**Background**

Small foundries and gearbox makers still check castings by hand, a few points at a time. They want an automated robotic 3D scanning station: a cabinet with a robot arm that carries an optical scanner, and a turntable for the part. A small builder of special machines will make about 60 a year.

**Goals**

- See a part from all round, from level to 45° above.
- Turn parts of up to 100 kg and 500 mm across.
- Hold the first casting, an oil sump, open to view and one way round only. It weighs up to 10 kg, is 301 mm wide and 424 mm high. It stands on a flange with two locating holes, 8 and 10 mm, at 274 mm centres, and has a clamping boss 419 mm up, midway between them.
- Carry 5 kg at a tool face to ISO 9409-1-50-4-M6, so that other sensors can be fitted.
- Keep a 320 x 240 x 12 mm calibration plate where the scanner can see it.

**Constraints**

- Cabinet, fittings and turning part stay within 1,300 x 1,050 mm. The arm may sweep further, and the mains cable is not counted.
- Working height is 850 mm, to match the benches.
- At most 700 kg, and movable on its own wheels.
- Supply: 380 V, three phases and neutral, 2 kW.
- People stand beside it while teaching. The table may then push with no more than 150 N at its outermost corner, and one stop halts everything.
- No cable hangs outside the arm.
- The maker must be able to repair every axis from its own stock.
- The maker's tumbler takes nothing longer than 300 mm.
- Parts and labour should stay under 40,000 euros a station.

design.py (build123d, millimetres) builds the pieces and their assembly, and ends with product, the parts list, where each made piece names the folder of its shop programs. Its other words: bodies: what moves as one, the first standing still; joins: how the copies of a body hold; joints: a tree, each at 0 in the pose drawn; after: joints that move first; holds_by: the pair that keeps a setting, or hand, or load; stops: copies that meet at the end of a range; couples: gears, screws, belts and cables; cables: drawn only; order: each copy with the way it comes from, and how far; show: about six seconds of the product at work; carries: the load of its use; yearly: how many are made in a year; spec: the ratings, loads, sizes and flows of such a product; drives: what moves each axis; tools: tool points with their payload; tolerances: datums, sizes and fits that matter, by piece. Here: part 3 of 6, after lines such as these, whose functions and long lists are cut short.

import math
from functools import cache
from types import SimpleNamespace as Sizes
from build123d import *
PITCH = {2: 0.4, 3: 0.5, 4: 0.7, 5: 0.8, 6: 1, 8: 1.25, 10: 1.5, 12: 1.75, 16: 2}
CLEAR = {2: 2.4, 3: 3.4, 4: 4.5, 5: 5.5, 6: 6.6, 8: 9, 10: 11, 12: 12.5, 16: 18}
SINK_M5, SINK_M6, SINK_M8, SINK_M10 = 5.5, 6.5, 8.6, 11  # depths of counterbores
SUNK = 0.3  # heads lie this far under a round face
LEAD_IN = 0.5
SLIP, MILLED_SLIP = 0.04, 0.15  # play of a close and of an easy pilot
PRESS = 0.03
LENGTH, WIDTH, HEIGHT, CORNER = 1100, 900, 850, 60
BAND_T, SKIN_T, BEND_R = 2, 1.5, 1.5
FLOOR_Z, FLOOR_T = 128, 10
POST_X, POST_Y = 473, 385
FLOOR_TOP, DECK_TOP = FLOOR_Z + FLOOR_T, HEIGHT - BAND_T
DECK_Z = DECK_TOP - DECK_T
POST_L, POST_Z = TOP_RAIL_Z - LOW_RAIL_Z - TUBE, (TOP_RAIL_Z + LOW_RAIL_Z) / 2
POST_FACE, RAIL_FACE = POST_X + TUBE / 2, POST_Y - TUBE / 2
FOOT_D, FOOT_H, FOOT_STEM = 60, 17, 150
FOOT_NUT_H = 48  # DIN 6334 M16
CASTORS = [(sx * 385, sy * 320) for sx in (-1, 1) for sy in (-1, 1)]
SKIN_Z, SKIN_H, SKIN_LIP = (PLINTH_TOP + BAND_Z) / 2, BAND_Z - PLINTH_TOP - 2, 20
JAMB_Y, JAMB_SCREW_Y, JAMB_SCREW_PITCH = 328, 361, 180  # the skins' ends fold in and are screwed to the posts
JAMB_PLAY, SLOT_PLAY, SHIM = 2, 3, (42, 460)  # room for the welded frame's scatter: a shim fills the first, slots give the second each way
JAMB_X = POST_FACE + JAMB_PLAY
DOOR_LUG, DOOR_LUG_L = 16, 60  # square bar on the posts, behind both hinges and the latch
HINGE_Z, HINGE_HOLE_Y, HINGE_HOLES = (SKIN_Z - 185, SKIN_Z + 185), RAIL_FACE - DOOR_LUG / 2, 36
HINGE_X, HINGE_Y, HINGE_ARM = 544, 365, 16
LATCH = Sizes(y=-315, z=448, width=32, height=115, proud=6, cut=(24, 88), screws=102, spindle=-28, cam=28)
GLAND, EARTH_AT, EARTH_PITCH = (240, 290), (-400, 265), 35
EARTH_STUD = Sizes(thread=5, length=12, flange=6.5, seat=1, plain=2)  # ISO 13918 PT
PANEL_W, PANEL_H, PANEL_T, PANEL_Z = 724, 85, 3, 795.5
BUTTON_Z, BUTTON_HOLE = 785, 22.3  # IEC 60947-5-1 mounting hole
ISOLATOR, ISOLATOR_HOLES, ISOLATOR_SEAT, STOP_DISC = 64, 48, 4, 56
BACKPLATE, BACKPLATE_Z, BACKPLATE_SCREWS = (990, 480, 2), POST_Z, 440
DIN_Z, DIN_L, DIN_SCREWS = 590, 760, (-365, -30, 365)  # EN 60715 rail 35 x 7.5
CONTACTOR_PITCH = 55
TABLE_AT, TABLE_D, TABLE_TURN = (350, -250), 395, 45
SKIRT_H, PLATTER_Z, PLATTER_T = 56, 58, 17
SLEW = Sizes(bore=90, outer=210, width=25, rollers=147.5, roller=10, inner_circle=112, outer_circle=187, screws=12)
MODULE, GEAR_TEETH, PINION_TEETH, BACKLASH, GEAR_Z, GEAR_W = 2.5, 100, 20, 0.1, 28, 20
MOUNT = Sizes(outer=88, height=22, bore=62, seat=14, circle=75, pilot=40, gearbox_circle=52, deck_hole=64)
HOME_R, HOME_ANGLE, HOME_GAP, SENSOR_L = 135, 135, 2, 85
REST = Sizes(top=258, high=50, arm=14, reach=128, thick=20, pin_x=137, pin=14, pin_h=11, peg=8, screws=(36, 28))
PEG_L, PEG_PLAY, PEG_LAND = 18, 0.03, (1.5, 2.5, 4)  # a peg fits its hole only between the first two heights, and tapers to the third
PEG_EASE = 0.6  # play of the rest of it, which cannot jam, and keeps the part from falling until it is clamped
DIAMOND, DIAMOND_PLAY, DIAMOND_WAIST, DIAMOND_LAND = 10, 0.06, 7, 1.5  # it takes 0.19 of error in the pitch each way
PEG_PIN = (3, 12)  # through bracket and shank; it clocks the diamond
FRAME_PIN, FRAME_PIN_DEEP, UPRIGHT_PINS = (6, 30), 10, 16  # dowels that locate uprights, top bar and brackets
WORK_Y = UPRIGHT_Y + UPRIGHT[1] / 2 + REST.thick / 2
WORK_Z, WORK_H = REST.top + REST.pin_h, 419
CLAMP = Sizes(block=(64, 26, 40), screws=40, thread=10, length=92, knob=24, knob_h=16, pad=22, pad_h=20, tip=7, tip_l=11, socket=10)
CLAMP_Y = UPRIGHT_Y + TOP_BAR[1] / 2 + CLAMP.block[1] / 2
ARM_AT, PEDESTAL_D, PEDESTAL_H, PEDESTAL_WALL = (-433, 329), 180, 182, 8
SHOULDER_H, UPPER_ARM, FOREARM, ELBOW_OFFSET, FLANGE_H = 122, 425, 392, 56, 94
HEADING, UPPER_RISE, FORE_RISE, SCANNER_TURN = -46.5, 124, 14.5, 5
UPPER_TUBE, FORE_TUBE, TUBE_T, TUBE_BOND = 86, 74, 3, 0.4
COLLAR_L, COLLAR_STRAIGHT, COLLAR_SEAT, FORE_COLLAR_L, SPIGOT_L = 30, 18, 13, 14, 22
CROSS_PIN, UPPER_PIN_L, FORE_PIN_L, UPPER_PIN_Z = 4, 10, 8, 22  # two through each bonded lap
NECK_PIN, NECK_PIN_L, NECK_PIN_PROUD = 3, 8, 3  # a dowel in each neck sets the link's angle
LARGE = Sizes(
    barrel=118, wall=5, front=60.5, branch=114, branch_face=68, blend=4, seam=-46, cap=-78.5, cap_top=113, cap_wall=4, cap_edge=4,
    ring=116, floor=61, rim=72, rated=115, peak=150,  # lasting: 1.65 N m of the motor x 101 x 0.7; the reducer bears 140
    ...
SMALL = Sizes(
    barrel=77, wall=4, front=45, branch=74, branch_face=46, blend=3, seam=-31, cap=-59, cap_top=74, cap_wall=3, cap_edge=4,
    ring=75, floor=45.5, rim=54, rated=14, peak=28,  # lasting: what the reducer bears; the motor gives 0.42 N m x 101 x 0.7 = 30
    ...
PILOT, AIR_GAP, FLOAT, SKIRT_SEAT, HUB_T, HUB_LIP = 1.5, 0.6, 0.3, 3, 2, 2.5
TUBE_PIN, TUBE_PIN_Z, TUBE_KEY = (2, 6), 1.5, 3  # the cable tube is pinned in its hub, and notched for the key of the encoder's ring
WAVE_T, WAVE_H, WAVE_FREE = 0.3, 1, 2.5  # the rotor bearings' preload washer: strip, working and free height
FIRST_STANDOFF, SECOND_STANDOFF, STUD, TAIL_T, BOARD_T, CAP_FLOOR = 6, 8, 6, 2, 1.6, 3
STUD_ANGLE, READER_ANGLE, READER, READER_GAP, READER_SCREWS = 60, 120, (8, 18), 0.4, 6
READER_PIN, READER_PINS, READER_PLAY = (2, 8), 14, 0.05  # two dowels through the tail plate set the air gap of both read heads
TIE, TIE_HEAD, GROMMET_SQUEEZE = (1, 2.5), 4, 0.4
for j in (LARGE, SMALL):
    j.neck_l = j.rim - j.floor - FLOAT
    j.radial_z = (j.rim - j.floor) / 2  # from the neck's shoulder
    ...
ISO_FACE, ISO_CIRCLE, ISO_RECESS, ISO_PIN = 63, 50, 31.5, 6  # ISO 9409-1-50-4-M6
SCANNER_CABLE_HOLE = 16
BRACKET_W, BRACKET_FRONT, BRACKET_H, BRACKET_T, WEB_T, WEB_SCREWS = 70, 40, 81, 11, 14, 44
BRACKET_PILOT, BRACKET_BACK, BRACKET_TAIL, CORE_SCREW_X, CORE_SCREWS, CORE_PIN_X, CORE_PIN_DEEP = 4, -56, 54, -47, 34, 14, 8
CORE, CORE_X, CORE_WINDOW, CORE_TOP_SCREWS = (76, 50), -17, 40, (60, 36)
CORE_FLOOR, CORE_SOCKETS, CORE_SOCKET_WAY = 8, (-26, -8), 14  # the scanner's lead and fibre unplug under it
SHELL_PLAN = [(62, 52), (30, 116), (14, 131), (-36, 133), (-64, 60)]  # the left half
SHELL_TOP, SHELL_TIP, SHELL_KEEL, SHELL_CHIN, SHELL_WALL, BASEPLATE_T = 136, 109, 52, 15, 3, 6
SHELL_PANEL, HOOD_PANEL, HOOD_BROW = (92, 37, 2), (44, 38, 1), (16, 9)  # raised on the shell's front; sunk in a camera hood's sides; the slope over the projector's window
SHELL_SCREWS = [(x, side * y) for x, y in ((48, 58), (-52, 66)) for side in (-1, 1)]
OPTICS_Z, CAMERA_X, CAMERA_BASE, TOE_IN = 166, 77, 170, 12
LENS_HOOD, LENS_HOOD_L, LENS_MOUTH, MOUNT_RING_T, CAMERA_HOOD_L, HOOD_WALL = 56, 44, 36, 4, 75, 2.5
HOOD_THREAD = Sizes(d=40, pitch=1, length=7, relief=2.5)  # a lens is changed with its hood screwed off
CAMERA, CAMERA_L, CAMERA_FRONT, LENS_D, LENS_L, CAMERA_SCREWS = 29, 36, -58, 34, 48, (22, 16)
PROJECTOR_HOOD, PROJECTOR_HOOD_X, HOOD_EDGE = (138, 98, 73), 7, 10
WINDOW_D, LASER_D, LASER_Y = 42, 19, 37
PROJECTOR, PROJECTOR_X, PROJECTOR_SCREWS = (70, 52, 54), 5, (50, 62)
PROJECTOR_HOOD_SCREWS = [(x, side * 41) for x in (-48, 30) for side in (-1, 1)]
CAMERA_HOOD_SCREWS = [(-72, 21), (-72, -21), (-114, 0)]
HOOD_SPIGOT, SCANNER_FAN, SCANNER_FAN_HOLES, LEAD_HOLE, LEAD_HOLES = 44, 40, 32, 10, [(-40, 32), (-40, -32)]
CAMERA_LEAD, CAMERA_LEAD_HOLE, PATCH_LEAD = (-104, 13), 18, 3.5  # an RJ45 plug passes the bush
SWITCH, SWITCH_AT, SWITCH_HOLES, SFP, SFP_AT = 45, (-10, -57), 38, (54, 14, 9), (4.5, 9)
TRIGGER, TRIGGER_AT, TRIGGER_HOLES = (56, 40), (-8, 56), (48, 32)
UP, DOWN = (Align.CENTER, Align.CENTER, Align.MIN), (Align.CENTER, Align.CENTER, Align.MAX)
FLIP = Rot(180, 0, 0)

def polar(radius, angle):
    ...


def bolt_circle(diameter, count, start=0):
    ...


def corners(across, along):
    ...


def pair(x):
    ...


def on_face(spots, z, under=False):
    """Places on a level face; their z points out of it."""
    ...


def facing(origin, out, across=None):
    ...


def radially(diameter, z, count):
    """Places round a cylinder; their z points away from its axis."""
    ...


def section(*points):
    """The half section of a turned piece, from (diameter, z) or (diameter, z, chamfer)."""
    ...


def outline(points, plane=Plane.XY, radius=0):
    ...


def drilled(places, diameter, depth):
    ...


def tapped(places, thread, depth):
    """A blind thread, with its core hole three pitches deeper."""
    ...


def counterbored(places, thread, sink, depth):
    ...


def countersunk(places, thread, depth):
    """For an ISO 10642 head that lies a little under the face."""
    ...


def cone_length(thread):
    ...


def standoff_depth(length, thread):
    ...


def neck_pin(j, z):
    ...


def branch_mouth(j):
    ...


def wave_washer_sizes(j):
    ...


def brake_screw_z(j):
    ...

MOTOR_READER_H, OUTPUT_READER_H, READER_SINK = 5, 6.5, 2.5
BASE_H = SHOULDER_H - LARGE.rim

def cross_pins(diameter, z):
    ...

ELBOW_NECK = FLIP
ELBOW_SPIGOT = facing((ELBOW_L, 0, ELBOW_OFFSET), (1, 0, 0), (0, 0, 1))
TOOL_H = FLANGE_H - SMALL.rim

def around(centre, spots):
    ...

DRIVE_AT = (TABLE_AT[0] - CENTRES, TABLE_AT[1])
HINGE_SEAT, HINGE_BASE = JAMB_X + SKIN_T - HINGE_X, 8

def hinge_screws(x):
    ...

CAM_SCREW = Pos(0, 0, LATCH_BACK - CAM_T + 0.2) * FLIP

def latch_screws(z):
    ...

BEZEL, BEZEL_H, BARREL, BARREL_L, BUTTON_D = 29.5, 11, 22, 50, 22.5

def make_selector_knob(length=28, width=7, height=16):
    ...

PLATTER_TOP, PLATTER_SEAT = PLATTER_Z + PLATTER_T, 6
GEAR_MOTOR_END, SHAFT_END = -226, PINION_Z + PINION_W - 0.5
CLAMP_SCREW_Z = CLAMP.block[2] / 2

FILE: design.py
def rest_pin(hole, play):
    land, eased, (low, high, taper) = hole - play, hole - PEG_EASE, (REST.pin_h + z for z in PEG_LAND)
    with BuildPart() as pin:
        revolve(section((0, 1 - REST.arm), (REST.peg + PRESS, 1 - REST.arm, LEAD_IN), (REST.peg + PRESS, 0), (REST.pin, 0), (REST.pin, REST.pin_h, LEAD_IN),
                        (eased, REST.pin_h), (eased, low), (land, low), (land, high), (eased, taper), (eased, REST.pin_h + PEG_L, 1.5), (0, REST.pin_h + PEG_L)), Axis.Z)
        drilled([facing((-REST.peg, 0, -REST.arm / 2), (-1, 0, 0))], PEG_PIN[0], 2 * REST.peg)
    return pin.part


DIAMOND_OUTLINE = [(x * side, y * side) for side in (1, -1) for x, y in ((DIAMOND_WAIST / 2, 0), (DIAMOND_LAND / 2, DIAMOND / 2), (-DIAMOND_LAND / 2, DIAMOND / 2))]


def make_rest_pin(): return rest_pin(REST.peg, PEG_PLAY)


def make_diamond_pin():
    """Relieved along the line of the two pins, and thicker than the round one, so that the part goes in one way round only."""
    with BuildPart() as pin:
        add(rest_pin(DIAMOND, DIAMOND_PLAY))
        with BuildSketch(Plane.XY.offset(REST.pin_h)):
            Circle(REST.pin)
            Polygon(*DIAMOND_OUTLINE, align=None, mode=Mode.SUBTRACT)
        extrude(amount=PEG_L, mode=Mode.SUBTRACT)
    return pin.part


def make_clamp_block():
    with BuildPart() as block:
        Box(*CLAMP.block, align=UP)
        drilled([Pos(0, 0, CLAMP.block[2])], CLAMP.thread, CLAMP.block[2])
        drilled([facing((x, CLAMP.block[1] / 2, CLAMP_SCREW_Z), (0, 1, 0)) for x, _ in pair(CLAMP.screws / 2)], CLEAR[6], CLAMP.block[1])
    return block.part


CLAMP_THREAD_END, CLAMP_NECK = CLAMP.length - 4, CLAMP.socket - 2.6


def make_clamp_screw():
    """A thumb screw with a thrust point; z = 0 is its tip."""
    relief, top = CLAMP.thread - 2.4, CLAMP.length + CLAMP.knob_h
    with BuildPart() as screw:
        revolve(section((0, 0), (CLAMP.tip, 0, 1), (CLAMP.tip, CLAMP_NECK), (CLAMP.tip - 1, CLAMP_NECK), (CLAMP.tip - 1, CLAMP.tip_l), (CLAMP.thread, CLAMP.tip_l, 1),
                        (CLAMP.thread, CLAMP_THREAD_END), (relief, CLAMP_THREAD_END), (relief, CLAMP.length), (CLAMP.knob, CLAMP.length, 1), (CLAMP.knob, top, 1), (0, top)), Axis.Z)
    return screw.part


def make_clamp_pad():
    """The screw's point bears on the socket's floor; a slit collar snaps into its neck."""
    top, floor, socket_d, collar = CLAMP.pad_h, CLAMP.pad_h - CLAMP.socket, CLAMP.tip + 0.2, CLAMP.tip + 2.6
    barb = floor + CLAMP_NECK + 0.2
    with BuildPart() as pad:
        revolve(section((0, 0), (CLAMP.pad, 0, 1), (CLAMP.pad, top, 2), (collar + 3, top), (collar + 3, floor), (collar, floor), (collar, top), (socket_d, top),
                        (CLAMP.tip - 0.7, barb + 1), (CLAMP.tip - 0.7, barb), (socket_d, barb), (socket_d, floor), (0, floor)), Axis.Z)
        with Locations((0, 0, top)), PolarLocations(0, 2, angular_range=180):
            Box(collar + 1, 1.5, CLAMP.socket, align=DOWN, mode=Mode.SUBTRACT)
    return pad.part


# ---------------------------------------------------------------- the part on the table: a die-cast sump, standing on its gearbox flange
SUMP_RAIL = [(-127, 415), (-127, 212), (-79, 196), (-79, 2), (60, 2), (60, 200), (80, 232), (126, 252), (126, 415)]
SUMP_MOUTH = [(-112, 402), (-112, 228), (-66, 202), (-64, 150), (56, 150), (56, 205), (77, 237), (122, 256), (122, 402)]
SUMP_FLOOR = [(-105, 392), (-105, 232), (-62, 206), (-58, 162), (39, 171), (41, 203), (54, 232), (77, 252), (77, 356)]
SUMP_FLANGE = [(-152, 12), (-152, -14), (-122, -20), (-96, -46), (-60, -50), (-42, -70), (42, -70), (60, -50), (96, -46), (122, -20), (149, -14), (149, 12)]
SUMP_BOLTS = [(x, 416) for x in (-81, -23, 42, 96)] + [(-123, z) for z in (382, 319, 253)] + [(-108, 207), (-75, 192), (-75, 120), (-75, 48)]
SUMP_RIBS = [((-94, 366), (65, 323)), ((-67, 298), (66, 258)), ((-75, 235), (33, 199)), ((-50, 373), (-50, 171)), ((-17, 366), (-17, 174)), ((11, 361), (11, 177))]
SUMP_NECK_RIBS, SUMP_HOOPS, SUMP_RIB = [((x, 25), (x, 165)) for x in (-30, -3, 23)], (58, 99, 143), (6, 4)  # wide and proud
SUMP_DEEP, SUMP_NECK, SUMP_WALL, SUMP_FLANGE_T, SUMP_BLEND = 75, 55, 4, 25, 6


def make_sump():
    def front(depth):
        return Plane.XZ.offset(depth)

    def tub(inset):
        rings = []
        for points, depth in ((SUMP_MOUTH, -5), (SUMP_FLOOR, SUMP_DEEP - inset)):
            rings.append(outline([(x + math.copysign(inset, -x), z + math.copysign(inset, 280 - z)) for x, z in points], front(depth), 9))
        return rings

    def neck(z, proud=0):
        return outline([(-64 - proud, 5), (-59 - proud, -SUMP_NECK - proud), (40 + proud, -SUMP_NECK - proud), (56 + proud, 5)], Plane.XY.offset(z), 4 + proud)

    wide, proud = SUMP_RIB
    with BuildPart() as sump:
        loft(tub(0))
        fillet(sump.faces().sort_by(Axis.Y)[0].edges(), SUMP_BLEND)
        extrude(outline(SUMP_RAIL, front(0), 20), 5, both=True)
        extrude(neck(0), 180, dir=(0, 0, 1))
        for z in SUMP_HOOPS:
            extrude(neck(z, proud - 1), wide - 2, dir=(0, 0, 1))
        extrude(outline(SUMP_FLANGE, radius=4), SUMP_FLANGE_T, dir=(0, 0, 1))
        for ribs, depth in ((SUMP_RIBS, SUMP_DEEP), (SUMP_NECK_RIBS, SUMP_NECK)):
            with BuildSketch(front(depth - proud)):
                for a, b in ribs:
                    SlotCenterPoint(((a[0] + b[0]) / 2, (a[1] + b[1]) / 2), b, wide)
            extrude(amount=2 * proud)
        for spots, diameter, depth, height in ((SUMP_BOLTS, 16, -5, 17), ([(-91, 314), (-91, 255)], 18, SUMP_DEEP - 1, 4)):
            with BuildSketch(front(depth)), Locations(*spots):
                Circle(diameter / 2)
            extrude(amount=height)
            drilled([facing((x, -depth - height, z), (0, -1, 0)) for x, z in spots], 7, height)
        for root, tip in ((-62, -122), (54, 116)):  # gussets
            extrude(outline([(root, 96), (root, 86), (tip - math.copysign(8, tip), SUMP_FLANGE_T), (tip, SUMP_FLANGE_T)], front(8)), 8, both=True)
            extrude(outline([(root, SUMP_FLANGE_T), (root, 58), (root + math.copysign(34, root), 30), (root + math.copysign(30, root), SUMP_FLANGE_T)], front(-3)), wide / 3, both=True)
        with Locations((61, 15 - SUMP_DEEP, 340)):
            Cylinder(8, 48, align=UP)
        with Locations(*[facing((104, -14, z), (1, 0, 0)) for z in (353, 291)]):
            Cylinder(8, 38, align=UP)
            for angle in (0, 60, 120):  # ribs along both stubs
                Box(21, 3, 36, align=UP, rotation=(0, 0, angle))
        with Locations((0, 0, WORK_H)):
            Box(26, 16, 10, align=DOWN)
        loft(tub(SUMP_WALL), mode=Mode.SUBTRACT)
        extrude(outline([(-58, 13), (-54, SUMP_WALL - SUMP_NECK), (36, SUMP_WALL - SUMP_NECK), (51, 13)], Plane.XY.offset(SUMP_FLANGE_T)), 150, dir=(0, 0, 1), mode=Mode.SUBTRACT)
        drilled([facing((x, -70, SUMP_FLANGE_T / 2), (0, -1, 0)) for x in (-110, -20, 20, 110)], 13, 58)
        for place, diameter in zip(on_face(pair(REST.pin_x), 0, under=True), (DIAMOND, REST.peg)):  # its dowel holes
            drilled([place], diameter, PEG_L + 2)
    return sump.part


# ================================================================ scanner; z = 0 is the tool face
WEB_X, BASEPLATE_Z = BRACKET_FRONT - WEB_T / 2, SHELL_TOP - BASEPLATE_T
WEB_SCREW_SPOTS = [(WEB_X, side * WEB_SCREWS / 2) for side in (-1, 1)]
CORE_SCREW_SPOTS = [(CORE_SCREW_X, side * CORE_SCREWS / 2) for side in (-1, 1)]
CORE_TOP_SPOTS = around((CORE_X, 0), corners(*CORE_TOP_SCREWS))

TRIGGER_SPOTS = around(TRIGGER_AT, corners(*TRIGGER_HOLES))
PROJECTOR_SPOTS = around((PROJECTOR_X, 0), corners(*PROJECTOR_SCREWS))
CAMERAS = [Pos(CAMERA_X, side * CAMERA_BASE / 2, SHELL_TOP) * Rot(0, 0, -side * TOE_IN) for side in (-1, 1)]
CAMERA_FOOT_SPOTS = around((CAMERA_FRONT - CAMERA_L / 2, 0), [(-CAMERA_SCREWS[0] / 2, -CAMERA_SCREWS[1] / 2), (CAMERA_SCREWS[0] / 2, CAMERA_SCREWS[1] / 2)])
LENS_Z = OPTICS_Z - SHELL_TOP
CAMERA_LEADS = [tuple((camera * Pos(CAMERA_LEAD[0], side * CAMERA_LEAD[1])).position)[:2] for camera, side in zip(CAMERAS, (1, -1))]
SWITCH_SPOTS = around(SWITCH_AT, corners(SWITCH_HOLES, SWITCH_HOLES))
CORE_SOCKET_PLACES = on_face([(x, 0) for x in CORE_SOCKETS], BRACKET_H, under=True)
HOOD_FRONT, HOOD_BACK = (PROJECTOR_HOOD_X + side * PROJECTOR_HOOD[0] / 2 for side in (1, -1))
PILOT_HOLE = 2.3  # for the 2.9 thread-forming screws


def at_cameras(spots):
    return [tuple((camera * Pos(x, y)).position)[:2] for camera in CAMERAS for x, y in spots]


def forward(x, y, z):
    return facing((x, y, z), (1, 0, 0), (0, 1, 0))


def make_bracket_foot():
    with BuildPart() as foot:
        with BuildSketch():
            Circle(BRACKET_W / 2)
            Rectangle(BRACKET_FRONT, BRACKET_W, align=(Align.MIN, Align.CENTER))
        extrude(amount=BRACKET_T)
        revolve(section((0, 0), (ISO_RECESS - SLIP, 0), (ISO_RECESS - SLIP, -BRACKET_PILOT), (0, -BRACKET_PILOT)), Axis.Z)
        drilled([Pos(0, 0, BRACKET_T)], SCANNER_CABLE_HOLE, BRACKET_T + BRACKET_PILOT)
        drilled([Pos(-ISO_CIRCLE / 2, 0, BRACKET_T)], ISO_PIN + 0.05, BRACKET_T)
        counterbored(on_face(bolt_circle(ISO_CIRCLE, 4, 45), BRACKET_T), 6, SINK_M6, BRACKET_T)
        counterbored(on_face(WEB_SCREW_SPOTS, 0, under=True), 5, SINK_M5, BRACKET_T)
    return foot.part


def make_bracket_web():
    height, spots = BRACKET_H - 2 * BRACKET_T, [(0, y) for _, y in WEB_SCREW_SPOTS]
    with BuildPart() as web:
        Box(WEB_T, BRACKET_W, height, align=UP)
        tapped(on_face(spots, height) + on_face(spots, 0, under=True), 5, 13)
    return web.part


def make_bracket_head():
    with BuildPart() as head:
        half = [(BRACKET_FRONT, BRACKET_W / 2), (-20, BRACKET_W / 2), (BRACKET_BACK, BRACKET_TAIL / 2)]
        extrude(outline(half + [(x, -y) for x, y in half[::-1]]), BRACKET_T, dir=(0, 0, 1))
        drilled([Pos(x, 0, BRACKET_T) for x in CORE_SOCKETS], CORE_SOCKET_WAY, BRACKET_T)
        drilled([Pos(CORE_PIN_X, 0, BRACKET_T)], ISO_PIN, CORE_PIN_DEEP)
        drilled(on_face(CORE_SCREW_SPOTS, BRACKET_T), CLEAR[6], BRACKET_T)
        counterbored(on_face(WEB_SCREW_SPOTS, BRACKET_T), 5, SINK_M5, BRACKET_T)
    return head.part


def make_scanner_core():
    """Open on both sides down to its floor: with the shell off, fingers reach the inner ends of both sockets, and the optics stay on the baseplate."""
    with BuildPart() as core:
        with Locations((CORE_X, 0, BRACKET_H)):
            Box(*CORE, BASEPLATE_Z - BRACKET_H, align=UP)
        with Locations((CORE_X, 0, BRACKET_H + CORE_FLOOR)):
            Box(CORE_WINDOW, CORE[1], BASEPLATE_Z - BRACKET_H, align=UP, mode=Mode.SUBTRACT)
        drilled(CORE_SOCKET_PLACES, 8, CORE_FLOOR)
        tapped(on_face(CORE_TOP_SPOTS, BASEPLATE_Z), 5, 12)
        tapped(on_face(CORE_SCREW_SPOTS, BRACKET_H, under=True), 6, 12)
        drilled(on_face([(CORE_PIN_X, 0)], BRACKET_H, under=True), ISO_PIN + 0.05, 10)
    return core.part


def shell_plan(z, inset=0):
    with BuildSketch(Plane.XY.offset(z)) as plan:
        add(outline(SHELL_PLAN + [(x, -y) for x, y in SHELL_PLAN[::-1]], radius=10))
        if inset:
            offset(amount=-inset)
    return plan.sketch


def make_scanner_baseplate():
    """Carries cameras and projector, so that they keep their calibration; z = 0 is its top."""
    with BuildPart() as plate:
        extrude(shell_plan(0, SHELL_WALL + 0.3), BASEPLATE_T, dir=(0, 0, -1))
        countersunk(on_face(CORE_TOP_SPOTS, 0), 5, BASEPLATE_T)
        drilled(on_face(SHELL_SCREWS + PROJECTOR_HOOD_SCREWS + at_cameras(CAMERA_HOOD_SCREWS + CAMERA_FOOT_SPOTS), 0), CLEAR[3], BASEPLATE_T)
        drilled(on_face(PROJECTOR_SPOTS + TRIGGER_SPOTS + SWITCH_SPOTS, 0), 3, BASEPLATE_T)
        drilled(on_face(LEAD_HOLES, 0), LEAD_HOLE, BASEPLATE_T)
        drilled(on_face(CAMERA_LEADS, 0), CAMERA_LEAD_HOLE, BASEPLATE_T)
    return plate.part


def make_lead_bush(hole):
    barb = -BASEPLATE_T - 0.05
    with BuildPart() as bush:
        revolve(section((hole - 2, 1, 0.4), (hole + 2, 1), (hole + 2, 0), (hole - 0.2, 0), (hole - 0.2, barb), (hole + 0.7, barb),
                        (hole - 0.6, barb - 1.5), (hole - 2, barb - 1.5)), Axis.Z)
        with Locations((0, 0, -1)), PolarLocations(0, 2, angular_range=180):
            Box(2 * hole, 1, 2 * BASEPLATE_T, align=DOWN, mode=Mode.SUBTRACT)
    return bush.part


def shell_body(inset):
    tip, front = SHELL_PLAN[3][1], SHELL_PLAN[0][0]
    keel = [(SHELL_KEEL, BRACKET_H + inset), (tip + 1, SHELL_TIP + inset), (tip + 1, SHELL_TOP)]
    chin = [(front - SHELL_CHIN - 1.4 * inset, BRACKET_H), (front, BRACKET_H), (front, BRACKET_H + SHELL_CHIN + 1.4 * inset)]
    with BuildPart() as body:
        extrude(shell_plan(SHELL_TOP, inset), SHELL_TOP - BRACKET_H, dir=(0, 0, -1))
        extrude(outline(keel + [(-y, z) for y, z in keel[::-1]], Plane.YZ), tip, both=True, mode=Mode.INTERSECT)
        extrude(outline(chin, Plane.XZ), tip, both=True, mode=Mode.SUBTRACT)
    return body.part


def make_scanner_shell():
    with BuildPart(mode=Mode.PRIVATE) as bosses:
        with Locations(*on_face(SHELL_SCREWS, BASEPLATE_Z)):
            Cylinder(4.5, BASEPLATE_Z - BRACKET_H, align=DOWN)
        add(shell_body(1), mode=Mode.INTERSECT)
    with BuildPart() as shell:
        add(shell_body(0))
        add(shell_body(SHELL_WALL), mode=Mode.SUBTRACT)
        add(bosses.part)
        with BuildSketch(Plane(forward(SHELL_PLAN[0][0] - 1, 0, SHELL_TOP))):
            Rectangle(*SHELL_PANEL[:2], align=(Align.CENTER, Align.MAX))
            fillet(vertices().group_by(Axis.Y)[0], 4)
        extrude(amount=SHELL_PANEL[2] + 1)
        drilled(on_face(SHELL_SCREWS, BASEPLATE_Z), PILOT_HOLE, 12)
        with Locations((CORE_X, 0, BRACKET_H)):
            Box(CORE[0] + 0.8, CORE[1] + 0.8, SHELL_WALL + 1, align=UP, mode=Mode.SUBTRACT)
    return shell.part


def hood_shell(back, front, width, height, edge, brow=None):
    """A box that is open below, with its upper long edges chamfered and the others broken; a brow slopes its upper front edge."""
    with BuildPart() as hood:
        for inset, mode in ((0, Mode.ADD), (HOOD_WALL, Mode.SUBTRACT)):
            half = [(width / 2 - inset, 0), (width / 2 - inset, height - edge - 0.4 * inset), (width / 2 - edge - 0.4 * inset, height - inset)]
            with BuildPart(mode=mode) as block:
                extrude(outline(half + [(-y, z) for y, z in half[::-1]], Plane.YZ.offset(back + inset)), front - back - 2 * inset, dir=(1, 0, 0))
                if not inset:
                    chamfer([e for e in block.edges() if e.center().Z > 1 and abs(e.tangent_at(0).X) < 0.5], 1.2)
                if brow:
                    split(bisect_by=Plane(origin=(front - brow[0], 0, height), z_dir=(brow[1], 0, brow[0])).offset(-inset), keep=Keep.BOTTOM)
    return hood.part


def screw_bosses(spots, walls):
    """Bosses for screws from the baseplate, each webbed to a spot in the wall."""
    with BuildSketch() as sketch:
        for spot, wall in zip(spots, walls):
            with Locations(spot):
                Circle(4.5)
            with Locations(((spot[0] + wall[0]) / 2, (spot[1] + wall[1]) / 2)):
                Rectangle(abs(spot[0] - wall[0]) or 6, abs(spot[1] - wall[1]) or 6)
    extrude(sketch.sketch, 14)
    drilled(on_face(spots, 0, under=True), PILOT_HOLE, 12)


FAN_AT = forward(HOOD_BACK + HOOD_WALL, 0, LENS_Z + 6)
FAN_SCREW_PLACES = [FAN_AT * place for place in on_face(corners(SCANNER_FAN_HOLES, SCANNER_FAN_HOLES), -HOOD_WALL, under=True)]
LASER_L, WINDOW_T = 26, 2


def make_projector_hood():
    """z = 0 lies on the baseplate."""
    _, width, height = PROJECTOR_HOOD
    with BuildPart() as hood:
        add(hood_shell(HOOD_BACK, HOOD_FRONT, width, height, HOOD_EDGE, HOOD_BROW))
        with Locations((HOOD_FRONT - 1, 0, 0)):
            Box(HOOD_FRONT - SHELL_PLAN[0][0], width - 2, HOOD_WALL, align=(Align.MAX, Align.CENTER, Align.MIN))  # closes the overhang
        with Locations((HOOD_FRONT - 1, 0, LENS_Z)):
            Box(7, width - 2, WINDOW_D + 8, align=(Align.MAX, Align.CENTER, Align.CENTER))  # seats of window and lasers
        drilled([forward(HOOD_FRONT, 0, LENS_Z)], WINDOW_D + 0.3, WINDOW_T + 0.5)
        drilled([forward(HOOD_FRONT, 0, LENS_Z)], WINDOW_D - 4, 8)
        drilled([forward(HOOD_FRONT, y, LENS_Z) for y in (-LASER_Y, LASER_Y)], LASER_D + 0.3, 8)
        screw_bosses(PROJECTOR_HOOD_SCREWS, [(x, math.copysign(width / 2 - 1, y)) for x, y in PROJECTOR_HOOD_SCREWS])
        drilled(FAN_SCREW_PLACES, CLEAR[3], HOOD_WALL)
        with Locations(FAN_AT), GridLocations(0, 6, 1, 5):
            Box(24, 3, HOOD_WALL, align=DOWN, mode=Mode.SUBTRACT)  # outlet
        with Locations((HOOD_BACK + 50, 0, LENS_Z)), GridLocations(7, 0, 6, 1):
            Box(3, width, 24, mode=Mode.SUBTRACT)  # inlets
    return hood.part


RING_X, MOUNT_SPIGOT_L = -LENS_HOOD_L - MOUNT_RING_T, 6
HOOD_THREAD_START, HOOD_THREAD_END = -LENS_HOOD_L - HOOD_THREAD.relief, -LENS_HOOD_L - HOOD_THREAD.relief - HOOD_THREAD.length


def make_camera_hood():
    """x = 0 is the mouth of the lens hood, z = 0 lies on the baseplate."""
    back = RING_X - CAMERA_HOOD_L
    with BuildPart() as hood:
        add(hood_shell(back, RING_X, 2 * LENS_Z, 2 * LENS_Z, HOOD_EDGE / 2))
        with Locations(forward(RING_X - 1, 0, LENS_Z)):
            Cylinder(HOOD_SPIGOT / 2 + 4, 6, align=DOWN)
        drilled([forward(RING_X, 0, LENS_Z)], HOOD_SPIGOT + 0.3, 7)
        for side in (-1, 1):
            with BuildSketch(Plane(origin=(RING_X - CAMERA_HOOD_L / 2, side * LENS_Z, LENS_Z + 4), x_dir=(1, 0, 0), z_dir=(0, side, 0))):
                RectangleRounded(*HOOD_PANEL[:2], 3)
            extrude(amount=-HOOD_PANEL[2], mode=Mode.SUBTRACT)
        screw_bosses(CAMERA_HOOD_SCREWS, [(x, math.copysign(LENS_Z - 1, y)) if y else (back + 1, 0) for x, y in CAMERA_HOOD_SCREWS])
    return hood.part


def make_lens_hood():
    relief = HOOD_THREAD.d - 1.6 * HOOD_THREAD.pitch
    with BuildPart() as hood:
        revolve(section((LENS_MOUTH, HOOD_THREAD_END, 0.3), (HOOD_THREAD.d, HOOD_THREAD_END, 0.8), (HOOD_THREAD.d, HOOD_THREAD_START), (relief, HOOD_THREAD_START), (relief, -LENS_HOOD_L),
                        (LENS_HOOD, -LENS_HOOD_L, LEAD_IN), (LENS_HOOD, 0, 2), (LENS_MOUTH + 5, 0), (LENS_MOUTH, -6)), Axis.Z)
    return hood.part


def hood_mount(bore):
    """A threaded ring that is bonded into the camera's hood."""
    mouth = (HOOD_THREAD.d + 0.4 - bore) / 2
    with BuildPart() as ring:
        revolve(section((bore, -MOUNT_SPIGOT_L, mouth), (HOOD_SPIGOT, -MOUNT_SPIGOT_L, LEAD_IN), (HOOD_SPIGOT, 0), (LENS_HOOD + 2, 0, LEAD_IN), (LENS_HOOD + 2, MOUNT_RING_T, LEAD_IN),
                        (bore, MOUNT_RING_T, mouth)), Axis.Z)
    return ring.part


def make_hood_mount(): return hood_mount(HOOD_THREAD.d)


def make_trigger_board():
    with BuildPart() as board:
        with BuildSketch():
            Rectangle(*TRIGGER)
            with Locations(*corners(*TRIGGER_HOLES)):
                Circle(1.6, mode=Mode.SUBTRACT)
        extrude(amount=BOARD_T)
    return board.part


def make_camera_switch():
    """A bare board with its fibre module; it hangs from z = 0."""
    with BuildPart() as switch:
        Box(SWITCH, SWITCH, BOARD_T, align=DOWN)
        drilled(on_face(corners(SWITCH_HOLES, SWITCH_HOLES), 0), 3.2, BOARD_T)
        with Locations((*SFP_AT, -BOARD_T)):
            Box(*SFP, align=DOWN)
        with Locations((0, -12, -BOARD_T)):
            Box(28, 18, 4.5, align=DOWN)  # magnetics and plugs
    return switch.part


C_MOUNT = 25.4  # 1-32 UN


def make_camera():
    with BuildPart() as camera:
        with Locations((CAMERA_FRONT - CAMERA_L / 2, 0, 0)):
            Box(CAMERA_L - 4, CAMERA - 5, LENS_Z, align=UP)
            with Locations((0, 0, LENS_Z)):
                Box(CAMERA_L, CAMERA, CAMERA)
        drilled([forward(CAMERA_FRONT, 0, LENS_Z)], C_MOUNT, 6)
        drilled(on_face(CAMERA_FOOT_SPOTS, 0, under=True), 3, 8)
    return camera.part


def make_lens():
    with BuildPart() as lens:
        revolve(section((0, -4), (C_MOUNT, -4), (C_MOUNT, 0), (LENS_D, 0, 1), (LENS_D, LENS_L, 0.6), (LENS_D - 5, LENS_L), (LENS_D - 10, LENS_L - 4), (10, LENS_L - 2), (0, LENS_L - 2)), Axis.Z)
    return lens.part


def make_projector():
    length, width, height = PROJECTOR
    with BuildPart() as engine:
        with Locations((PROJECTOR_X, 0, 0)):
            Box(length, width, height, align=UP)
            Box(PROJECTOR_SCREWS[0] + 9, PROJECTOR_SCREWS[1] + 8, 3, align=UP)
            with Locations((-length / 2, 0, 8)), GridLocations(0, 6, 1, 8):
                Box(28, 3.5, height, align=UP, mode=Mode.SUBTRACT)  # heat sink
        with Locations(forward(PROJECTOR_X + length / 2, 0, LENS_Z)):
            Cylinder(18, 20, align=UP)
        drilled(on_face(PROJECTOR_SPOTS, 3), CLEAR[3], 3)
    return engine.part


# ================================================================ where things stand
def heading(angle, rise=0):
    level, up = polar(1, rise)
    return Vector(*polar(level, angle), up)


ZENITH, AHEAD, ASIDE = Vector(0, 0, 1), heading(HEADING), heading(HEADING - 90)
UPPER_WAY, FORE_WAY = heading(HEADING, UPPER_RISE), heading(HEADING, FORE_RISE)
LARGE_STEP, SMALL_STEP = LARGE.branch_face + LARGE.rim, SMALL.branch_face + SMALL.rim
PEDESTAL = Pos(*ARM_AT, DECK_TOP) * Rot(0, 0, HEADING)
BASE = PEDESTAL * Pos(0, 0, PEDESTAL_H)
SHOULDER = BASE.position + ZENITH * SHOULDER_H
UPPER_ROOT = SHOULDER + ASIDE * LARGE_STEP
UPPER_END = UPPER_ROOT + UPPER_WAY * UPPER_ARM
WRIST_1 = UPPER_END - ASIDE * (LARGE.rim + ELBOW_OFFSET) + FORE_WAY * FOREARM
WRIST_2 = WRIST_1 + ASIDE * SMALL_STEP
WRIST_3 = WRIST_2 + AHEAD * SMALL_STEP
ELBOW = facing(UPPER_END - ASIDE * LARGE.rim, -ASIDE, FORE_WAY)
TOOL = facing(WRIST_3 + ZENITH * FLANGE_H, ZENITH, heading(HEADING + SCANNER_TURN))
OPTICS = TOOL * Pos(0, 0, SHELL_TOP)

LARGE_HOUSINGS = [facing(SHOULDER, -ZENITH, ASIDE), facing(UPPER_ROOT, -ASIDE, UPPER_WAY), facing(UPPER_END, -ASIDE, -UPPER_WAY)]
SMALL_HOUSINGS = [facing(WRIST_1, ASIDE, -FORE_WAY), facing(WRIST_2, AHEAD, -ASIDE), facing(WRIST_3, ZENITH, -AHEAD)]
LARGE_BRANCHES = [housing_at * branch_mouth(LARGE) for housing_at in LARGE_HOUSINGS]
SMALL_BRANCHES = [housing_at * branch_mouth(SMALL) for housing_at in SMALL_HOUSINGS]
LARGE_NECKS = [BASE * Pos(0, 0, BASE_H), LARGE_BRANCHES[0], ELBOW * ELBOW_NECK]  # the neck that each output holds
SMALL_NECKS = [SMALL_BRANCHES[1], SMALL_BRANCHES[2], TOOL * Pos(0, 0, -TOOL_H) * FLIP]
LARGE_OUTPUTS = [neck * Pos(0, 0, LARGE.rim) * FLIP for neck in LARGE_NECKS]
SMALL_OUTPUTS = [neck * Pos(0, 0, SMALL.rim) * FLIP for neck in SMALL_NECKS]

DECK = Pos(0, 0, DECK_TOP)
TABLE = Pos(*TABLE_AT, DECK_TOP)
TURNED = TABLE * Rot(0, 0, TABLE_TURN)
FIXTURE = TURNED * Pos(0, 0, PLATTER_TOP)
DRIVE = Pos(*DRIVE_AT, DECK_TOP)
MESH = Rot(0, 0, (180 - TABLE_TURN * GEAR_TEETH) / PINION_TEETH % (360 / PINION_TEETH))
SIDES = [Rot(0, 0, 0), Rot(0, 0, 180)]  # front, rear
ENDS = [facing((side * LENGTH / 2, 0, 0), (side, 0, 0), (0, side, 0)) for side in (1, -1)]  # door end, fan end; y is the height
DOOR, END_PANEL = (end * Pos(0, SKIN_Z) for end in ENDS)
PANEL = ENDS[0] * Pos(0, PANEL_Z, PANEL_T)
LATCH_AT = DOOR * Pos(LATCH.y, LATCH.z - SKIN_Z)
SPINDLE = LATCH_AT * Pos(0, LATCH.spindle)
HINGES = [Pos(HINGE_X, HINGE_Y, z) for z in HINGE_Z]
WALL = facing((0, RAIL_FACE - BACKPLATE[2], BACKPLATE_Z), (0, -1, 0), (1, 0, 0))
POSTS = [Pos(sx * POST_X, sy * POST_Y, POST_Z) * Rot(90 - 90 * sy, 90 - 90 * sx, 0) for sx in (-1, 1) for sy in (-1, 1)]
CASTOR_PLACES = on_face(CASTORS, FLOOR_Z)
REST_PLACES = [FIXTURE * Pos(0, WORK_Y) * turn for turn in SIDES]
CLAMP_AT = FIXTURE * Pos(0, CLAMP_Y, WORK_Z + WORK_H)
SENSOR_FACE = PLATTER_Z - 5 - HOME_GAP
END_GAP = LENGTH / 2 - JAMB_X - 2 * SKIN_T
SHIMS = [facing((sx * (POST_FACE + JAMB_PLAY / 2), 0, SKIN_Z), (sy, 0, 0), (0, sy, 0)) for sy in (-1, 1) for sx in (-1, 1)]
DOOR_LUGS = [Pos(POST_FACE - DOOR_LUG / 2, y, z) for y, z in (*[(HINGE_HOLE_Y, z) for z in HINGE_Z], (-HINGE_HOLE_Y, LATCH.z + LATCH.spindle))]
EARTH_STUDS = [  # z points off the metal and x along the wire: floor twice, deck, end panel, both skins, door, button plate
    *[facing((EARTH_AT[0] + k * EARTH_PITCH, EARTH_AT[1], FLOOR_TOP), (0, 0, 1), (0, -1, 0)) for k in range(2)],
    facing((-200, 280, DECK_Z), (0, 0, -1), (0, -1, 0)), facing((SKIN_T - LENGTH / 2, 0, 520), (1, 0, 0), (0, 1, 0)),
    *[facing((-100 * side, side * (WIDTH / 2 - SKIN_T), 560), (0, -side, 0), (0, 0, 1)) for side in (-1, 1)],
    facing((LENGTH / 2 - SKIN_T, 300, SKIN_Z), (-1, 0, 0), (0, 0, -1)), facing((LENGTH / 2, 160, BUTTON_Z), (-1, 0, 0), (0, -1, 0))]


def at(places, piece):
    return [place * piece for place in places]


def within(frames, places):
    return [frame * place for frame in frames for place in places]


def raised(frames, z):
    return within(frames, [Pos(0, 0, z)])


def in_joints(places):
    """The places that a function gives for one joint, in all six."""
    return within(LARGE_HOUSINGS, places(LARGE)) + within(SMALL_HOUSINGS, places(SMALL))


ALL_LARGE_NECKS, ALL_SMALL_NECKS = LARGE_NECKS + LARGE_BRANCHES[1:], SMALL_NECKS + SMALL_BRANCHES[:1]
UPPER_PINS = within(LARGE_BRANCHES[1:], cross_pins(UPPER_TUBE - 2 * TUBE_T + 2 * UPPER_PIN_L, UPPER_PIN_Z))
FORE_PINS = within([ELBOW * ELBOW_SPIGOT, SMALL_BRANCHES[0] * Pos(0, 0, FORE_COLLAR_L)], cross_pins(FORE_TUBE - 2 * SUNK, SPIGOT_L / 2))


def studs(j, z):
    return on_face(bolt_circle(j.stud_circle, 3, STUD_ANGLE), z, under=True)


def rotor_bearings(j):
    return [Pos(0, 0, j.case_floor - j.bearing[2]), Pos(0, 0, j.front_bearing)]


def nose_seal_place(j):
    return Pos(0, 0, j.floor - PILOT - 0.2) * FLIP


def neck_pins(j):
    return [neck_pin(j, j.neck_l + NECK_PIN_PROUD - NECK_PIN_L)]


def rim_screws(j):
    return radially(j.ring - 2 * SUNK, j.radial_z, j.radials)


def reducer_screws(j):
    return on_face(bolt_circle(j.circle, j.bolts, 180 / j.bolts), j.race_top)


def output_screws(j):
    return on_face(bolt_circle(j.out_circle, j.out_bolts), j.floor + HUB_T)


def brake_screws(j):
    return on_face(bolt_circle(j.stud_circle, 3), brake_screw_z(j), under=True)


def on_rail(unit, count=1):
    return [WALL * Pos(unit[0] - k * CONTACTOR_PITCH, DIN_Z - BACKPLATE_Z) for k in range(count)]


def on_wall(unit):
    return WALL * Pos(unit.x, unit.z - BACKPLATE_Z)


def jamb(sx, sy, z, out=0):
    return facing((sx * (JAMB_X + SKIN_T + out), sy * JAMB_SCREW_Y, z), (sx, 0, 0))


def make_key():
    return make_selector_knob(20, 2.5, 18)


# ================================================================ the parts list
STEEL, SHEET, ALLOY, CASTING = "mild steel S235", "steel DC01", "aluminium 6061-T6", "aluminium A356"
BLACK, WHITE, SILVER = "#232426 paint", "#f4f4f4 paint", "#b4b1ae paint"
BLACK_ANODISED, SLATE_ANODISED, SILVER_ANODISED = "#232426 anodised", "#505153 anodised", "#b4b1ae anodised"
RED, YELLOW, GREEN, CASE = "#d8201c plastic", "#f0b810 plastic", "#16a826 plastic", "#c8cacc plastic"


def made(material, finish, *names, **words):
    return {name: {"folder": name.lower().replace(" ", "_"), "material": material, "finish": finish, **words} for name in names}


def standard(size, *names, finish="zinc steel"):
    return {name: {"bought": size, "finish": finish} for name in names}


def bought(name, material, finish, grams=None, threads=()):
    return {"bought": name, "material": material, "finish": finish, **({"grams": grams} if grams else {}), **({"threads": list(threads)} if threads else {})}


def threads(places, d, depth, pitch=None, male=False):
    return [{"male": male, "d": d, "pitch": pitch or PITCH[d], "from": list(place.position), "to": list((place * Pos(0, 0, -depth)).position)} for place in places]


def bought_nut(name, d, height, pitch=None, material="steel", finish="zinc steel"):
    return bought(name, material, finish, threads=threads([Pos(0, 0, height)], d, height, pitch))


def bought_standoff(length, thread=3, stud=STUD):
    both = threads([Pos()], thread, stud, male=True) + threads([Pos(0, 0, length)], thread, standoff_depth(length, thread))
    return bought(f"hexagon spacer with stud, M{thread} x {length:g}, brass", "brass", "brass", threads=both)


def bought_operator(name, grams):
    return bought(name, "plastic", "#9a9c9e plastic", grams, threads([Pos()], BARREL, 16, 1.5, male=True))


def bought_socket(name, thread, grams):
    return bought(f"{name}, screwed in from the front by M{thread} x 1", "brass", "nickel", grams, threads([Pos()], thread, 8, 1, male=True))


def joint_pieces(size, j, motor, motor_grams, reducer, reducer_grams, brake, brake_grams, rings):
    def bearing(use, sizes):
        name = "deep groove ball bearing {} x {} x {}, thin section, shielded".format(*sizes)
        return {f"{size} {use} bearing {ring} ring": bought(name, "bearing steel", "ground steel") for ring in ("outer", "inner")}

    def seal(sizes):
        return bought("rotary shaft seal {} x {} x {}, slim, springless, NBR".format(*sizes), "rubber NBR", "black rubber")

    def snap_ring(kind, diameter):
        return bought(f"flat wire snap ring {kind} {diameter} x {j.snap[0]:g}", "spring steel", "blackened steel")

    stack, windings, rotor = motor_grams
    wave, flex, circular, outer, inner = reducer_grams
    return {
        **made(CASTING, WHITE, f"{size} housing"),
        **made(ALLOY, "aluminium", f"{size} motor case", f"{size} bearing plate", f"{size} tail plate", f"{size} tube hub"),
        **made(ALLOY, rings, f"{size} output flange"),
        **made("alloy steel 42CrMo4", "ground steel", f"{size} rotor shaft"),
        **made("stainless steel 304", "stainless steel", f"{size} cable tube"),
        **made("PA12", SILVER, f"{size} cap"),
        **made("foam", "#6a6a6a rubber", f"{size} gasket", f"{size} grommet"),
        **made("FR4", "green", f"{size} drive board"),
        f"{size} stator": bought(motor, "laminated silicon steel", "steel", stack),
        f"{size} windings": bought(motor, "copper, potted", "copper", windings),
        f"{size} rotor": bought(motor, "steel ring with neodymium magnets", "nickel", rotor),
        f"{size} wave generator": bought(reducer, "steel", "ground steel", wave),
        f"{size} flexspline": bought(reducer, "steel", "steel", flex),
        f"{size} circular spline": bought(reducer, "ductile iron", "blackened steel", circular),
        f"{size} output bearing outer ring": bought(reducer, "bearing steel", "ground steel", outer),
        f"{size} output bearing inner ring": bought(reducer, "bearing steel", "ground steel", inner, threads(on_face(bolt_circle(j.out_circle, j.out_bolts), j.spline), j.bolt, 2.75 * j.bolt)),
        f"{size} lead sleeve": bought(f"silicone grommet sleeve {j.lead_hole} x {j.lead_hole - 2}", "silicone rubber", "black rubber"),
        **bearing("rotor", j.bearing),
        f"{size} wave washer": {**bought("wave spring washer {:g} x {:g} x {:g}, {:g} high when free, for a bearing's outer ring".format(*wave_washer_sizes(j), WAVE_T, WAVE_FREE), "spring steel", "bright steel"), "flexible": True},
        **bearing("tail", j.tail_bearing),
        f"{size} shaft seal": seal(j.seal),
        f"{size} nose seal": seal(j.nose_seal),
        f"{size} output seal": seal(j.out_seal),
        f"{size} bore ring": snap_ring("SB", j.bearing[1]),
        f"{size} shaft ring": snap_ring("SW", j.bearing[0]),
        f"{size} nose ring": snap_ring("SW", j.end),
        f"{size} cable tie": {**bought(f"cable tie {TIE[1]:g} x {100 * math.ceil(j.case / 28)}, heat stabilised", "nylon", "black plastic"), "flexible": True},
        f"{size} brake": bought(brake, "steel", "blackened steel", brake_grams[0], threads(studs(j, j.brake_back), 3, STUD + 1)),
        f"{size} brake disc": bought(brake, "friction lining on steel", "#5a4632 plastic", brake_grams[1]),
        f"{size} motor encoder ring": bought(f"magnetic encoder ring {j.encoder} x {j.end}, on a steel hub with two flats", "ferrite on steel", "#303030 plastic", round(j.encoder ** 2 / 80)),
        f"{size} output encoder ring": bought(f"absolute magnetic encoder ring {j.encoder} x {j.tail_bearing[0]}, nonius track, on a keyed hub", "ferrite on aluminium", "#303030 plastic", j.encoder / 4),
        f"{size} cap standoff": bought_standoff(j.last_standoff),
        **standard(f"ISO4762 M{j.bolt}x{j.bolt_l}", f"{size} reducer screw", finish="blackened steel"),
        **standard(f"ISO4762 M{j.bolt}x{j.out_l}", f"{size} output screw", finish="blackened steel"),
        **standard(f"ISO4762 M3x{j.brake_l}", f"{size} brake screw"),
        f"{size} rim screw": bought(f"hexagon socket set screw with cone point, ISO 4027 M{j.radial} x {j.radial_l}, 45H, zinc flake, with locking patch", "steel", "zinc steel",
                                    threads=threads([Pos()], j.radial, j.radial_l - cone_length(j.radial), male=True)),
        **standard("ORING {:g}x{:g}".format(*j.hat_ring), f"{size} hat O-ring", finish="black rubber"),
        **standard("ORING {:g}x{:g}".format(*j.spline_ring), f"{size} spline O-ring", finish="black rubber"),
    }


BUTTON = "industrial push button 22 mm, momentary, 1 NO, 24 V"
STOP = "emergency stop button 22 mm, 40 mm head, twist release, 2 NC, 24 V"
SELECTOR, KEY_SWITCH = "selector switch 22 mm, 2 positions, 1 NO, 24 V", "key switch 22 mm, 2 positions, 1 NO and 1 NC, 24 V"
SERVICES = ("Network", "USB", "Monitor", "Pendant", "Guard")
HANDLE, CASTOR_UNIT = "isolator handle, red on yellow plate 64 x 64", "low swivel castor, top plate 84 x 78, 75 x 32 nylon, 250 kg"
HINGE, LATCH_UNIT = "concealed cabinet hinge, weld-on leaf, pin 4", "flush cabinet latch with key lock, 115 x 32, quarter turn; its lever folds in and is caught when shut"
SLEW_UNIT = "bolted crossed roller bearing 90 x 210 x 25, static 76.8 kN"
EARTH_STUD_THREAD = threads([Pos(0, 0, EARTH_STUD.length)], EARTH_STUD.thread, EARTH_STUD.length - EARTH_STUD.plain, male=True)
GEAR_MOTOR = "AC servo gear motor 400 W 230 V, planetary 20:1, 24 N m at 150 rpm, absolute safety encoder and brake, keyed shaft 16"

PIECES = {
    **made(STEEL, BLACK, "Floor plate", "Long rail", "Cross rail", "Post", "Door lug", "Deck pad", "Deck", "Pedestal foot", "Pedestal tube", "Pedestal top"),
    **made(SHEET, BLACK, "Plinth", "Plinth strip", "Deck cover", "Top band", "Panel strip", "Band strip", "Table skirt"),
    **made(SHEET, WHITE, "Side skin", "End panel", "Door"),
    **made("aluminium 5052-H32", BLACK_ANODISED, "Button plate"),
    **made("galvanised steel DX51D", "zinc steel", "Backplate", "Jamb shim"),
    **made(STEEL, "zinc steel", "Peg bar"),
    **made("stainless steel 303", "stainless steel", "Door peg"),
    **made("PA12", "#2a2b2d plastic", "Target clip"),
    **made("steel C45", "blackened steel", "Table gear", "Pinion", "Rest pin", "Diamond pin"),
    **made(ALLOY, "aluminium", "Drive mount", "Scanner core", "Socket plate"),
    **made(ALLOY, BLACK_ANODISED, "Platter", "Bracket foot", "Bracket web", "Bracket head"),
    **made(ALLOY, SLATE_ANODISED, "Fixture foot", "Upright", "Top bar", "Rest bracket", "Clamp block", "Scanner baseplate"),
    **made(ALLOY, SILVER_ANODISED, "Arm base", "Tool flange", "Upper arm collar"),
    **made(ALLOY, WHITE, "Upper arm tube", "Forearm collar", "Forearm tube"),
    **made(CASTING, WHITE, "Elbow"),
    **made("PA12", "#3c3d3f paint", "Scanner shell", "Projector hood", "Camera hood"),
    **made(ALLOY, BLACK_ANODISED, "Lens hood", threads=threads([Pos(0, 0, HOOD_THREAD_START)], HOOD_THREAD.d, HOOD_THREAD.length, HOOD_THREAD.pitch, male=True)),
    **made(ALLOY, "#2f6fb8 anodised", "Hood mount", threads=threads([Pos(0, 0, MOUNT_RING_T)], HOOD_THREAD.d, MOUNT_RING_T + MOUNT_SPIGOT_L, HOOD_THREAD.pitch)),
    **made("FR4", "green", "Trigger board"),
    **joint_pieces("Large", LARGE, "frameless servo motor, stator 70 x 24, rotor bore 40, 48 V, 10.9 A, 1.65 N m, 4.6 N m peak", (240, 110, 144),
                   "strain wave reducer, hat type with crossed roller bearing, high-torque series, size 25, 100:1, 140 N m lasting (87 at 2000 rpm), 204 N m peak", (130, 110, 190, 500, 380),
                   "spring-applied hollow shaft brake 2 N m, 48 V 8 W, 76 x 16", (330, 30), SILVER_ANODISED),
    **joint_pieces("Small", SMALL, "frameless servo motor, stator 50 x 14, rotor bore 26, 48 V, 4.4 A, 0.42 N m, 1.2 N m peak", (69, 43, 49),
                   "strain wave reducer, hat type with crossed roller bearing, high-torque series, size 14, 100:1, 14 N m lasting (10 at 2000 rpm), 36 N m peak", (25, 35, 40, 160, 140),
                   "spring-applied hollow shaft brake 0.4 N m, 48 V 4 W, 52 x 12", (115, 12), "#7c7a78 anodised"),
    "Brake standoff": bought_standoff(FIRST_STANDOFF),
    "Trigger standoff": bought_standoff(FIRST_STANDOFF),
    "Board standoff": bought_standoff(SECOND_STANDOFF),
    "Panel standoff": bought_standoff(END_GAP, 5, 10),
    "Motor encoder reader": bought("magnetic encoder read head, 14 bit, SPI, 3.3 V, with dowel holes", "plastic", "black plastic", 1.5, threads(on_face([(0, y) for y, _ in pair(READER_SCREWS / 2)], MOTOR_READER_H), 2, MOTOR_READER_H)),
    "Output encoder reader": bought("magnetic encoder read head, absolute 19 bit, SPI, 3.3 V, with dowel holes", "plastic", "black plastic", 1.5),
    **dict.fromkeys(("Tool socket", "Scanner socket"), bought_socket("circular connector M8 A, 3 pins, 60 V 3 A", 8, 6)),
    "Fibre socket": bought_socket("fibre bulkhead coupler LSA (DIN 47256), single mode", 8, 6),
    "Trunk socket": bought_socket("circular connector M12 L, 4 pins, 63 V 16 A", 12, 16),
    "Motor plug": bought("keyed in-line plug and socket MR30, 3 poles, 15 A", "nylon", YELLOW, 3),
    "Lead plug": bought("keyed in-line plug and socket, 3 poles at 2 mm, 3 A, with latch and crimped contacts", "nylon", "white plastic", 1),
    "Fibre plug": bought("keyed miniature in-line fibre connector pair, 1.25 mm ferrules in a split sleeve, single mode, 0.3 dB", "brass", "nickel", 2),

    "Foot nut": bought_nut("hexagon coupling nut DIN 6334 M16 x 48, unplated", 16, FOOT_NUT_H, finish=BLACK),

    "Levelling foot": bought("levelling foot M16 x 150, base 60, 1000 kg", "steel", "blackened steel", threads=threads([Pos(0, 0, FOOT_H + FOOT_STEM)], 16, FOOT_STEM - 12, male=True)),
    "Castor fork": bought(CASTOR_UNIT, "steel", "zinc steel", 420),
    "Castor wheel": bought(CASTOR_UNIT, "nylon", "black plastic", 150),
    "Deck plug": bought("snap-in blanking plug for a 20 mm hole in 2 mm sheet", "nylon", "black plastic"),
    "Calibration target": bought("calibration target 320 x 240, glass face on aluminium honeycomb", "glass", "#37383a paint", 1100),
    "Cabinet fan": bought("axial fan 120 x 120 x 25, 24 V 4 W, 135 m3/h", "PBT", "black plastic", 160),
    "Mains gland": bought("cable gland M20 x 1.5, for cable of 6 to 12", "PA6", "black plastic", 10, threads([Pos()], 20, 10, 1.5, male=True)),
    "Gland nut": bought_nut("gland lock nut M20 x 1.5", 20, 5, 1.5, "PA6", "black plastic"),
    "Hinge arm": bought(HINGE, "steel", WHITE, threads=threads(hinge_screws(HINGE_SEAT), 5, HINGE_BASE)),
    "Hinge leaf": bought(HINGE, "steel", WHITE),
    "Latch body": bought(LATCH_UNIT, "zinc", "chrome", 170, threads(latch_screws(0), 4, LATCH.proud - 0.5)),
    "Latch handle": bought(LATCH_UNIT, "zinc", "#3a3a3a paint", 70, threads([CAM_SCREW], 6, 10)),
    "Latch cam": bought("latch cam 28, square hole 8", "steel", "zinc steel"),
    "Button body": bought_operator(BUTTON, 40),
    **{f"{colour} button": bought(BUTTON, "plastic", finish, 3) for colour, finish in (("White", "white plastic"), ("Green", GREEN), ("Red", RED), ("Yellow", YELLOW))},
    "Stop disc": bought("emergency stop legend disc 56, for a 22 mm hole", "PVC", YELLOW),
    "Emergency stop body": bought_operator(STOP, 55),
    "Emergency stop head": bought(STOP, "plastic", RED, 12),
    "Selector body": bought_operator(SELECTOR, 40),
    "Selector knob": bought(SELECTOR, "plastic", "black plastic", 6),
    "Key switch body": bought_operator(KEY_SWITCH, 45),
    "Key switch barrel": bought(KEY_SWITCH, "brass", "chrome", 25),
    **{f"{name} socket": bought_operator(f"panel socket for a 22 mm hole, {kind}", 30)
       for name, kind in zip(SERVICES, ("RJ45, gigabit", "USB 3 A", "HDMI", "12 pins, for the teach pendant", "M12 A, 8 pins, for a guard switch or an area scanner"))},
    "Operator nut": bought_nut("ring nut M22 x 1.5 for 22 mm operators", BARREL, 6, 1.5, "PA6", "black plastic"),
    "Isolator": bought("load break switch 32 A 400 V, 4-pole, door mounted", "plastic", CASE, 150, threads(on_face(corners(ISOLATOR_HOLES, ISOLATOR_HOLES), 0), 4, 8)),
    "Isolator plate": bought(HANDLE, "plastic", YELLOW, 20),
    "Isolator handle": bought(HANDLE, "plastic", RED, 25),
    "DIN rail": bought("top-hat rail EN 60715, 35 x 7.5 x 760", "steel", "zinc steel"),
    "Circuit breaker": bought("circuit breaker 3-pole and neutral, C16, 400 V, rail clip", "plastic", CASE, 460),
    "Contactor": bought("contactor 3-pole 12 A 400 V, coil 24 V DC, mirror contact, rail clip", "plastic", "#4a4e54 plastic", 480),
    "Safety relay": bought("configurable safety relay, PL e, 20 inputs, 4 two-channel outputs, monitored reset, 24 V, rail clip", "plastic", YELLOW, 280),
    "PLC": bought("compact PLC, 14 inputs, 10 outputs, Ethernet, 24 V, rail clip", "plastic", "#4a4e54 plastic", 420),
    "Ethernet switch": bought("gigabit Ethernet switch, 8 ports and a single-fibre SFP module, 24 V, rail clip", "aluminium", "#3c5a78 paint", 450),
    "Control supply": bought("power supply 230 V to 24 V 10 A, 240 W, rail clip", "aluminium", "aluminium", 1000),
    "Terminal row": bought("row of 24 terminal blocks 2.5 mm2, with fuse and earth terminals, rail clip", "plastic", CASE, 260),
    "Table servo drive": bought("servo drive 400 W 230 V, 2.8 A, 8.4 A peak, brake output, STO, safely limited speed and torque", "aluminium", "#2c2e30 plastic", 1000),
    "Mains filter": bought("four-wire mains filter, three phases and neutral, 16 A 400 V", "steel", "zinc steel", 900),
    "Arm controller": bought("robot controller 230 V, with supply 48 V 13 A, brake chopper 54 V with its resistor 4.7 ohm 100 W, CAN master, two-channel safety inputs and outputs, and a 24 V inlet for its logic and for releasing brakes", "steel", "#8a8d90 paint", 14000),
    "Computer": bought("industrial computer 230 V 500 W, with graphics card", "steel", "#2c2e30 paint", 12000),
    "Earth stud": bought("weld stud M5 x 12, ISO 13918 PT, steel 4.8, copper plated", STEEL, "copper", threads=EARTH_STUD_THREAD),
    "Panel earth stud": bought("weld stud M5 x 12, ISO 13918 PT, aluminium", "aluminium 5052-H32", "aluminium", threads=EARTH_STUD_THREAD),
    "Earth terminal": bought("bare ring terminal 4 mm2, M5", "copper, tinned", "tin"),
    "Earth nut": bought_nut("serrated flange nut M5, class 8, zinc plated, DIN 6923", 5, 5),
    "Cover washer": bought("toothed lock washer DIN 6798 A 5.3", "spring steel", "zinc steel"),
    "Door buffer": bought("self-adhesive sponge strip 6 x 7, EPDM", "foam", "black rubber"),
    "Table bearing outer ring": bought(SLEW_UNIT, "bearing steel", "ground steel", 3041),
    "Table bearing inner ring": bought(SLEW_UNIT, "bearing steel", "ground steel", 1859, threads(on_face(bolt_circle(SLEW.inner_circle, SLEW.screws), SLEW.width), 8, SLEW.width)),
    "Table motor": bought(GEAR_MOTOR, "aluminium", "#2c2e30 paint", 2900, threads(on_face(bolt_circle(MOUNT.gearbox_circle, 4), MOUNT.seat), 5, 10)),
    "Table motor shaft": bought(GEAR_MOTOR, "steel", "ground steel", 100, threads([Pos(0, 0, SHAFT_END)], 5, 12)),
    "Pinion washer": bought("shaft end washer 5.5 x 20 x 2", "steel", "zinc steel"),
    "Home sensor": bought("inductive proximity switch M12 x 85, 24 V PNP, range 4", "brass", "nickel", 45, threads([Pos()], 12, SENSOR_L, 1, male=True)),
    "Sensor nut": bought_nut("sensor nut M12 x 1, 17 across flats", 12, 4, 1, "brass", "nickel"),
    "Clamp screw": bought("knurled thumb screw M10 x 92 with thrust point", "steel", "blackened steel",
                          threads=threads([Pos(0, 0, CLAMP_THREAD_END)], CLAMP.thread, CLAMP_THREAD_END - CLAMP.tip_l, male=True)),
    "Clamp pad": bought("snap-on thrust pad 22 for M10", "acetal (POM)", "black plastic"),
    "Sump": {**bought("die-cast oil sump, the part being scanned", "aluminium", "#cfcccb paint"), "prop": True},
    "Projector": bought("DLP fringe projector engine, 460 nm LED, 24 V 30 W, with lens and heat sink; Ethernet, trigger input, and a serial port that it bridges to Ethernet", "aluminium", "#2c2e30 paint", 420),
    "Projector window": bought("optical window 42 x 2, coated", "glass", "#d8dade glass"),
    "Aiming laser": bought("laser module 19 x 26, class 2, 5 V 40 mA", "aluminium", "#d8dade paint", 16),
    "Lead bush": bought("snap-in grommet bush for a 10 mm hole in 6 mm plate, 8 bore", "nylon", "black plastic"),
    "Camera bush": bought("snap-in grommet bush for an 18 mm hole in 6 mm plate, 16 bore", "nylon", "black plastic"),
    "Camera switch": bought("embedded gigabit Ethernet switch 45 x 45, 4 ports and a single-fibre SFP module, 24 V 3 W", "FR4", "green", 45),
    "Switch standoff": bought_standoff(FIRST_STANDOFF),
    "Scanner fan": bought("axial fan 40 x 40 x 10, 24 V 1.5 W", "PBT", "black plastic", 15),
    "Camera": bought("industrial camera 5 MP, GigE, C-mount, trigger input, 24 V 3 W, with foot", "aluminium", "#2c2e30 paint", 90,
                     threads([forward(CAMERA_FRONT, 0, LENS_Z)], C_MOUNT, 6, 0.794) + threads(on_face(CAMERA_FOOT_SPOTS, 0, under=True), 3, 8)),
    "Lens": bought("C-mount lens 16 mm f/2.8, with 460 nm band-pass filter", "glass", "#101216 paint", 95, threads([Pos()], C_MOUNT, 4, 0.794, male=True)),

    **standard("CLINCH M3", "Panel nut"),
    **standard("CLINCH M4", "Backplate nut"),
    **standard("ISO4035 M16", "Foot lock nut"),
    **standard("ISO4032 M4", "Cabinet fan nut"),
    **standard("ISO4032 M3", "Scanner fan nut"),
    **standard("ISO2338 10x55", "Fixture dowel", finish="blackened steel"),
    **standard("ISO2338 6x20", "Base dowel", finish="ground steel"),
    **standard(f"ISO2338 {NECK_PIN}x{NECK_PIN_L}", "Neck dowel", finish="ground steel"),
    **standard(f"ISO2338 {CROSS_PIN}x{UPPER_PIN_L}", "Upper arm pin", finish="ground steel"),
    **standard(f"ISO2338 {CROSS_PIN}x{FORE_PIN_L}", "Forearm pin", finish=WHITE),
    **standard("ISO2338 {}x{}".format(*TUBE_PIN), "Tube pin", finish="ground steel"),
    **standard("ISO2338 {}x{}".format(*READER_PIN), "Reader dowel", finish="stainless steel"),
    **standard("ISO2338 {}x{}".format(*FRAME_PIN), "Upright dowel", "Rest dowel", finish="blackened steel"),
    **standard("ISO2338 {}x{}".format(*PEG_PIN), "Peg cross pin", finish="blackened steel"),
    **standard("ISO2338 6x16", "Flange dowel", "Scanner dowel", finish="ground steel"),
    **standard("TAPPING 2.9x16", "Shell screw", "Hood screw", finish="blackened steel"),
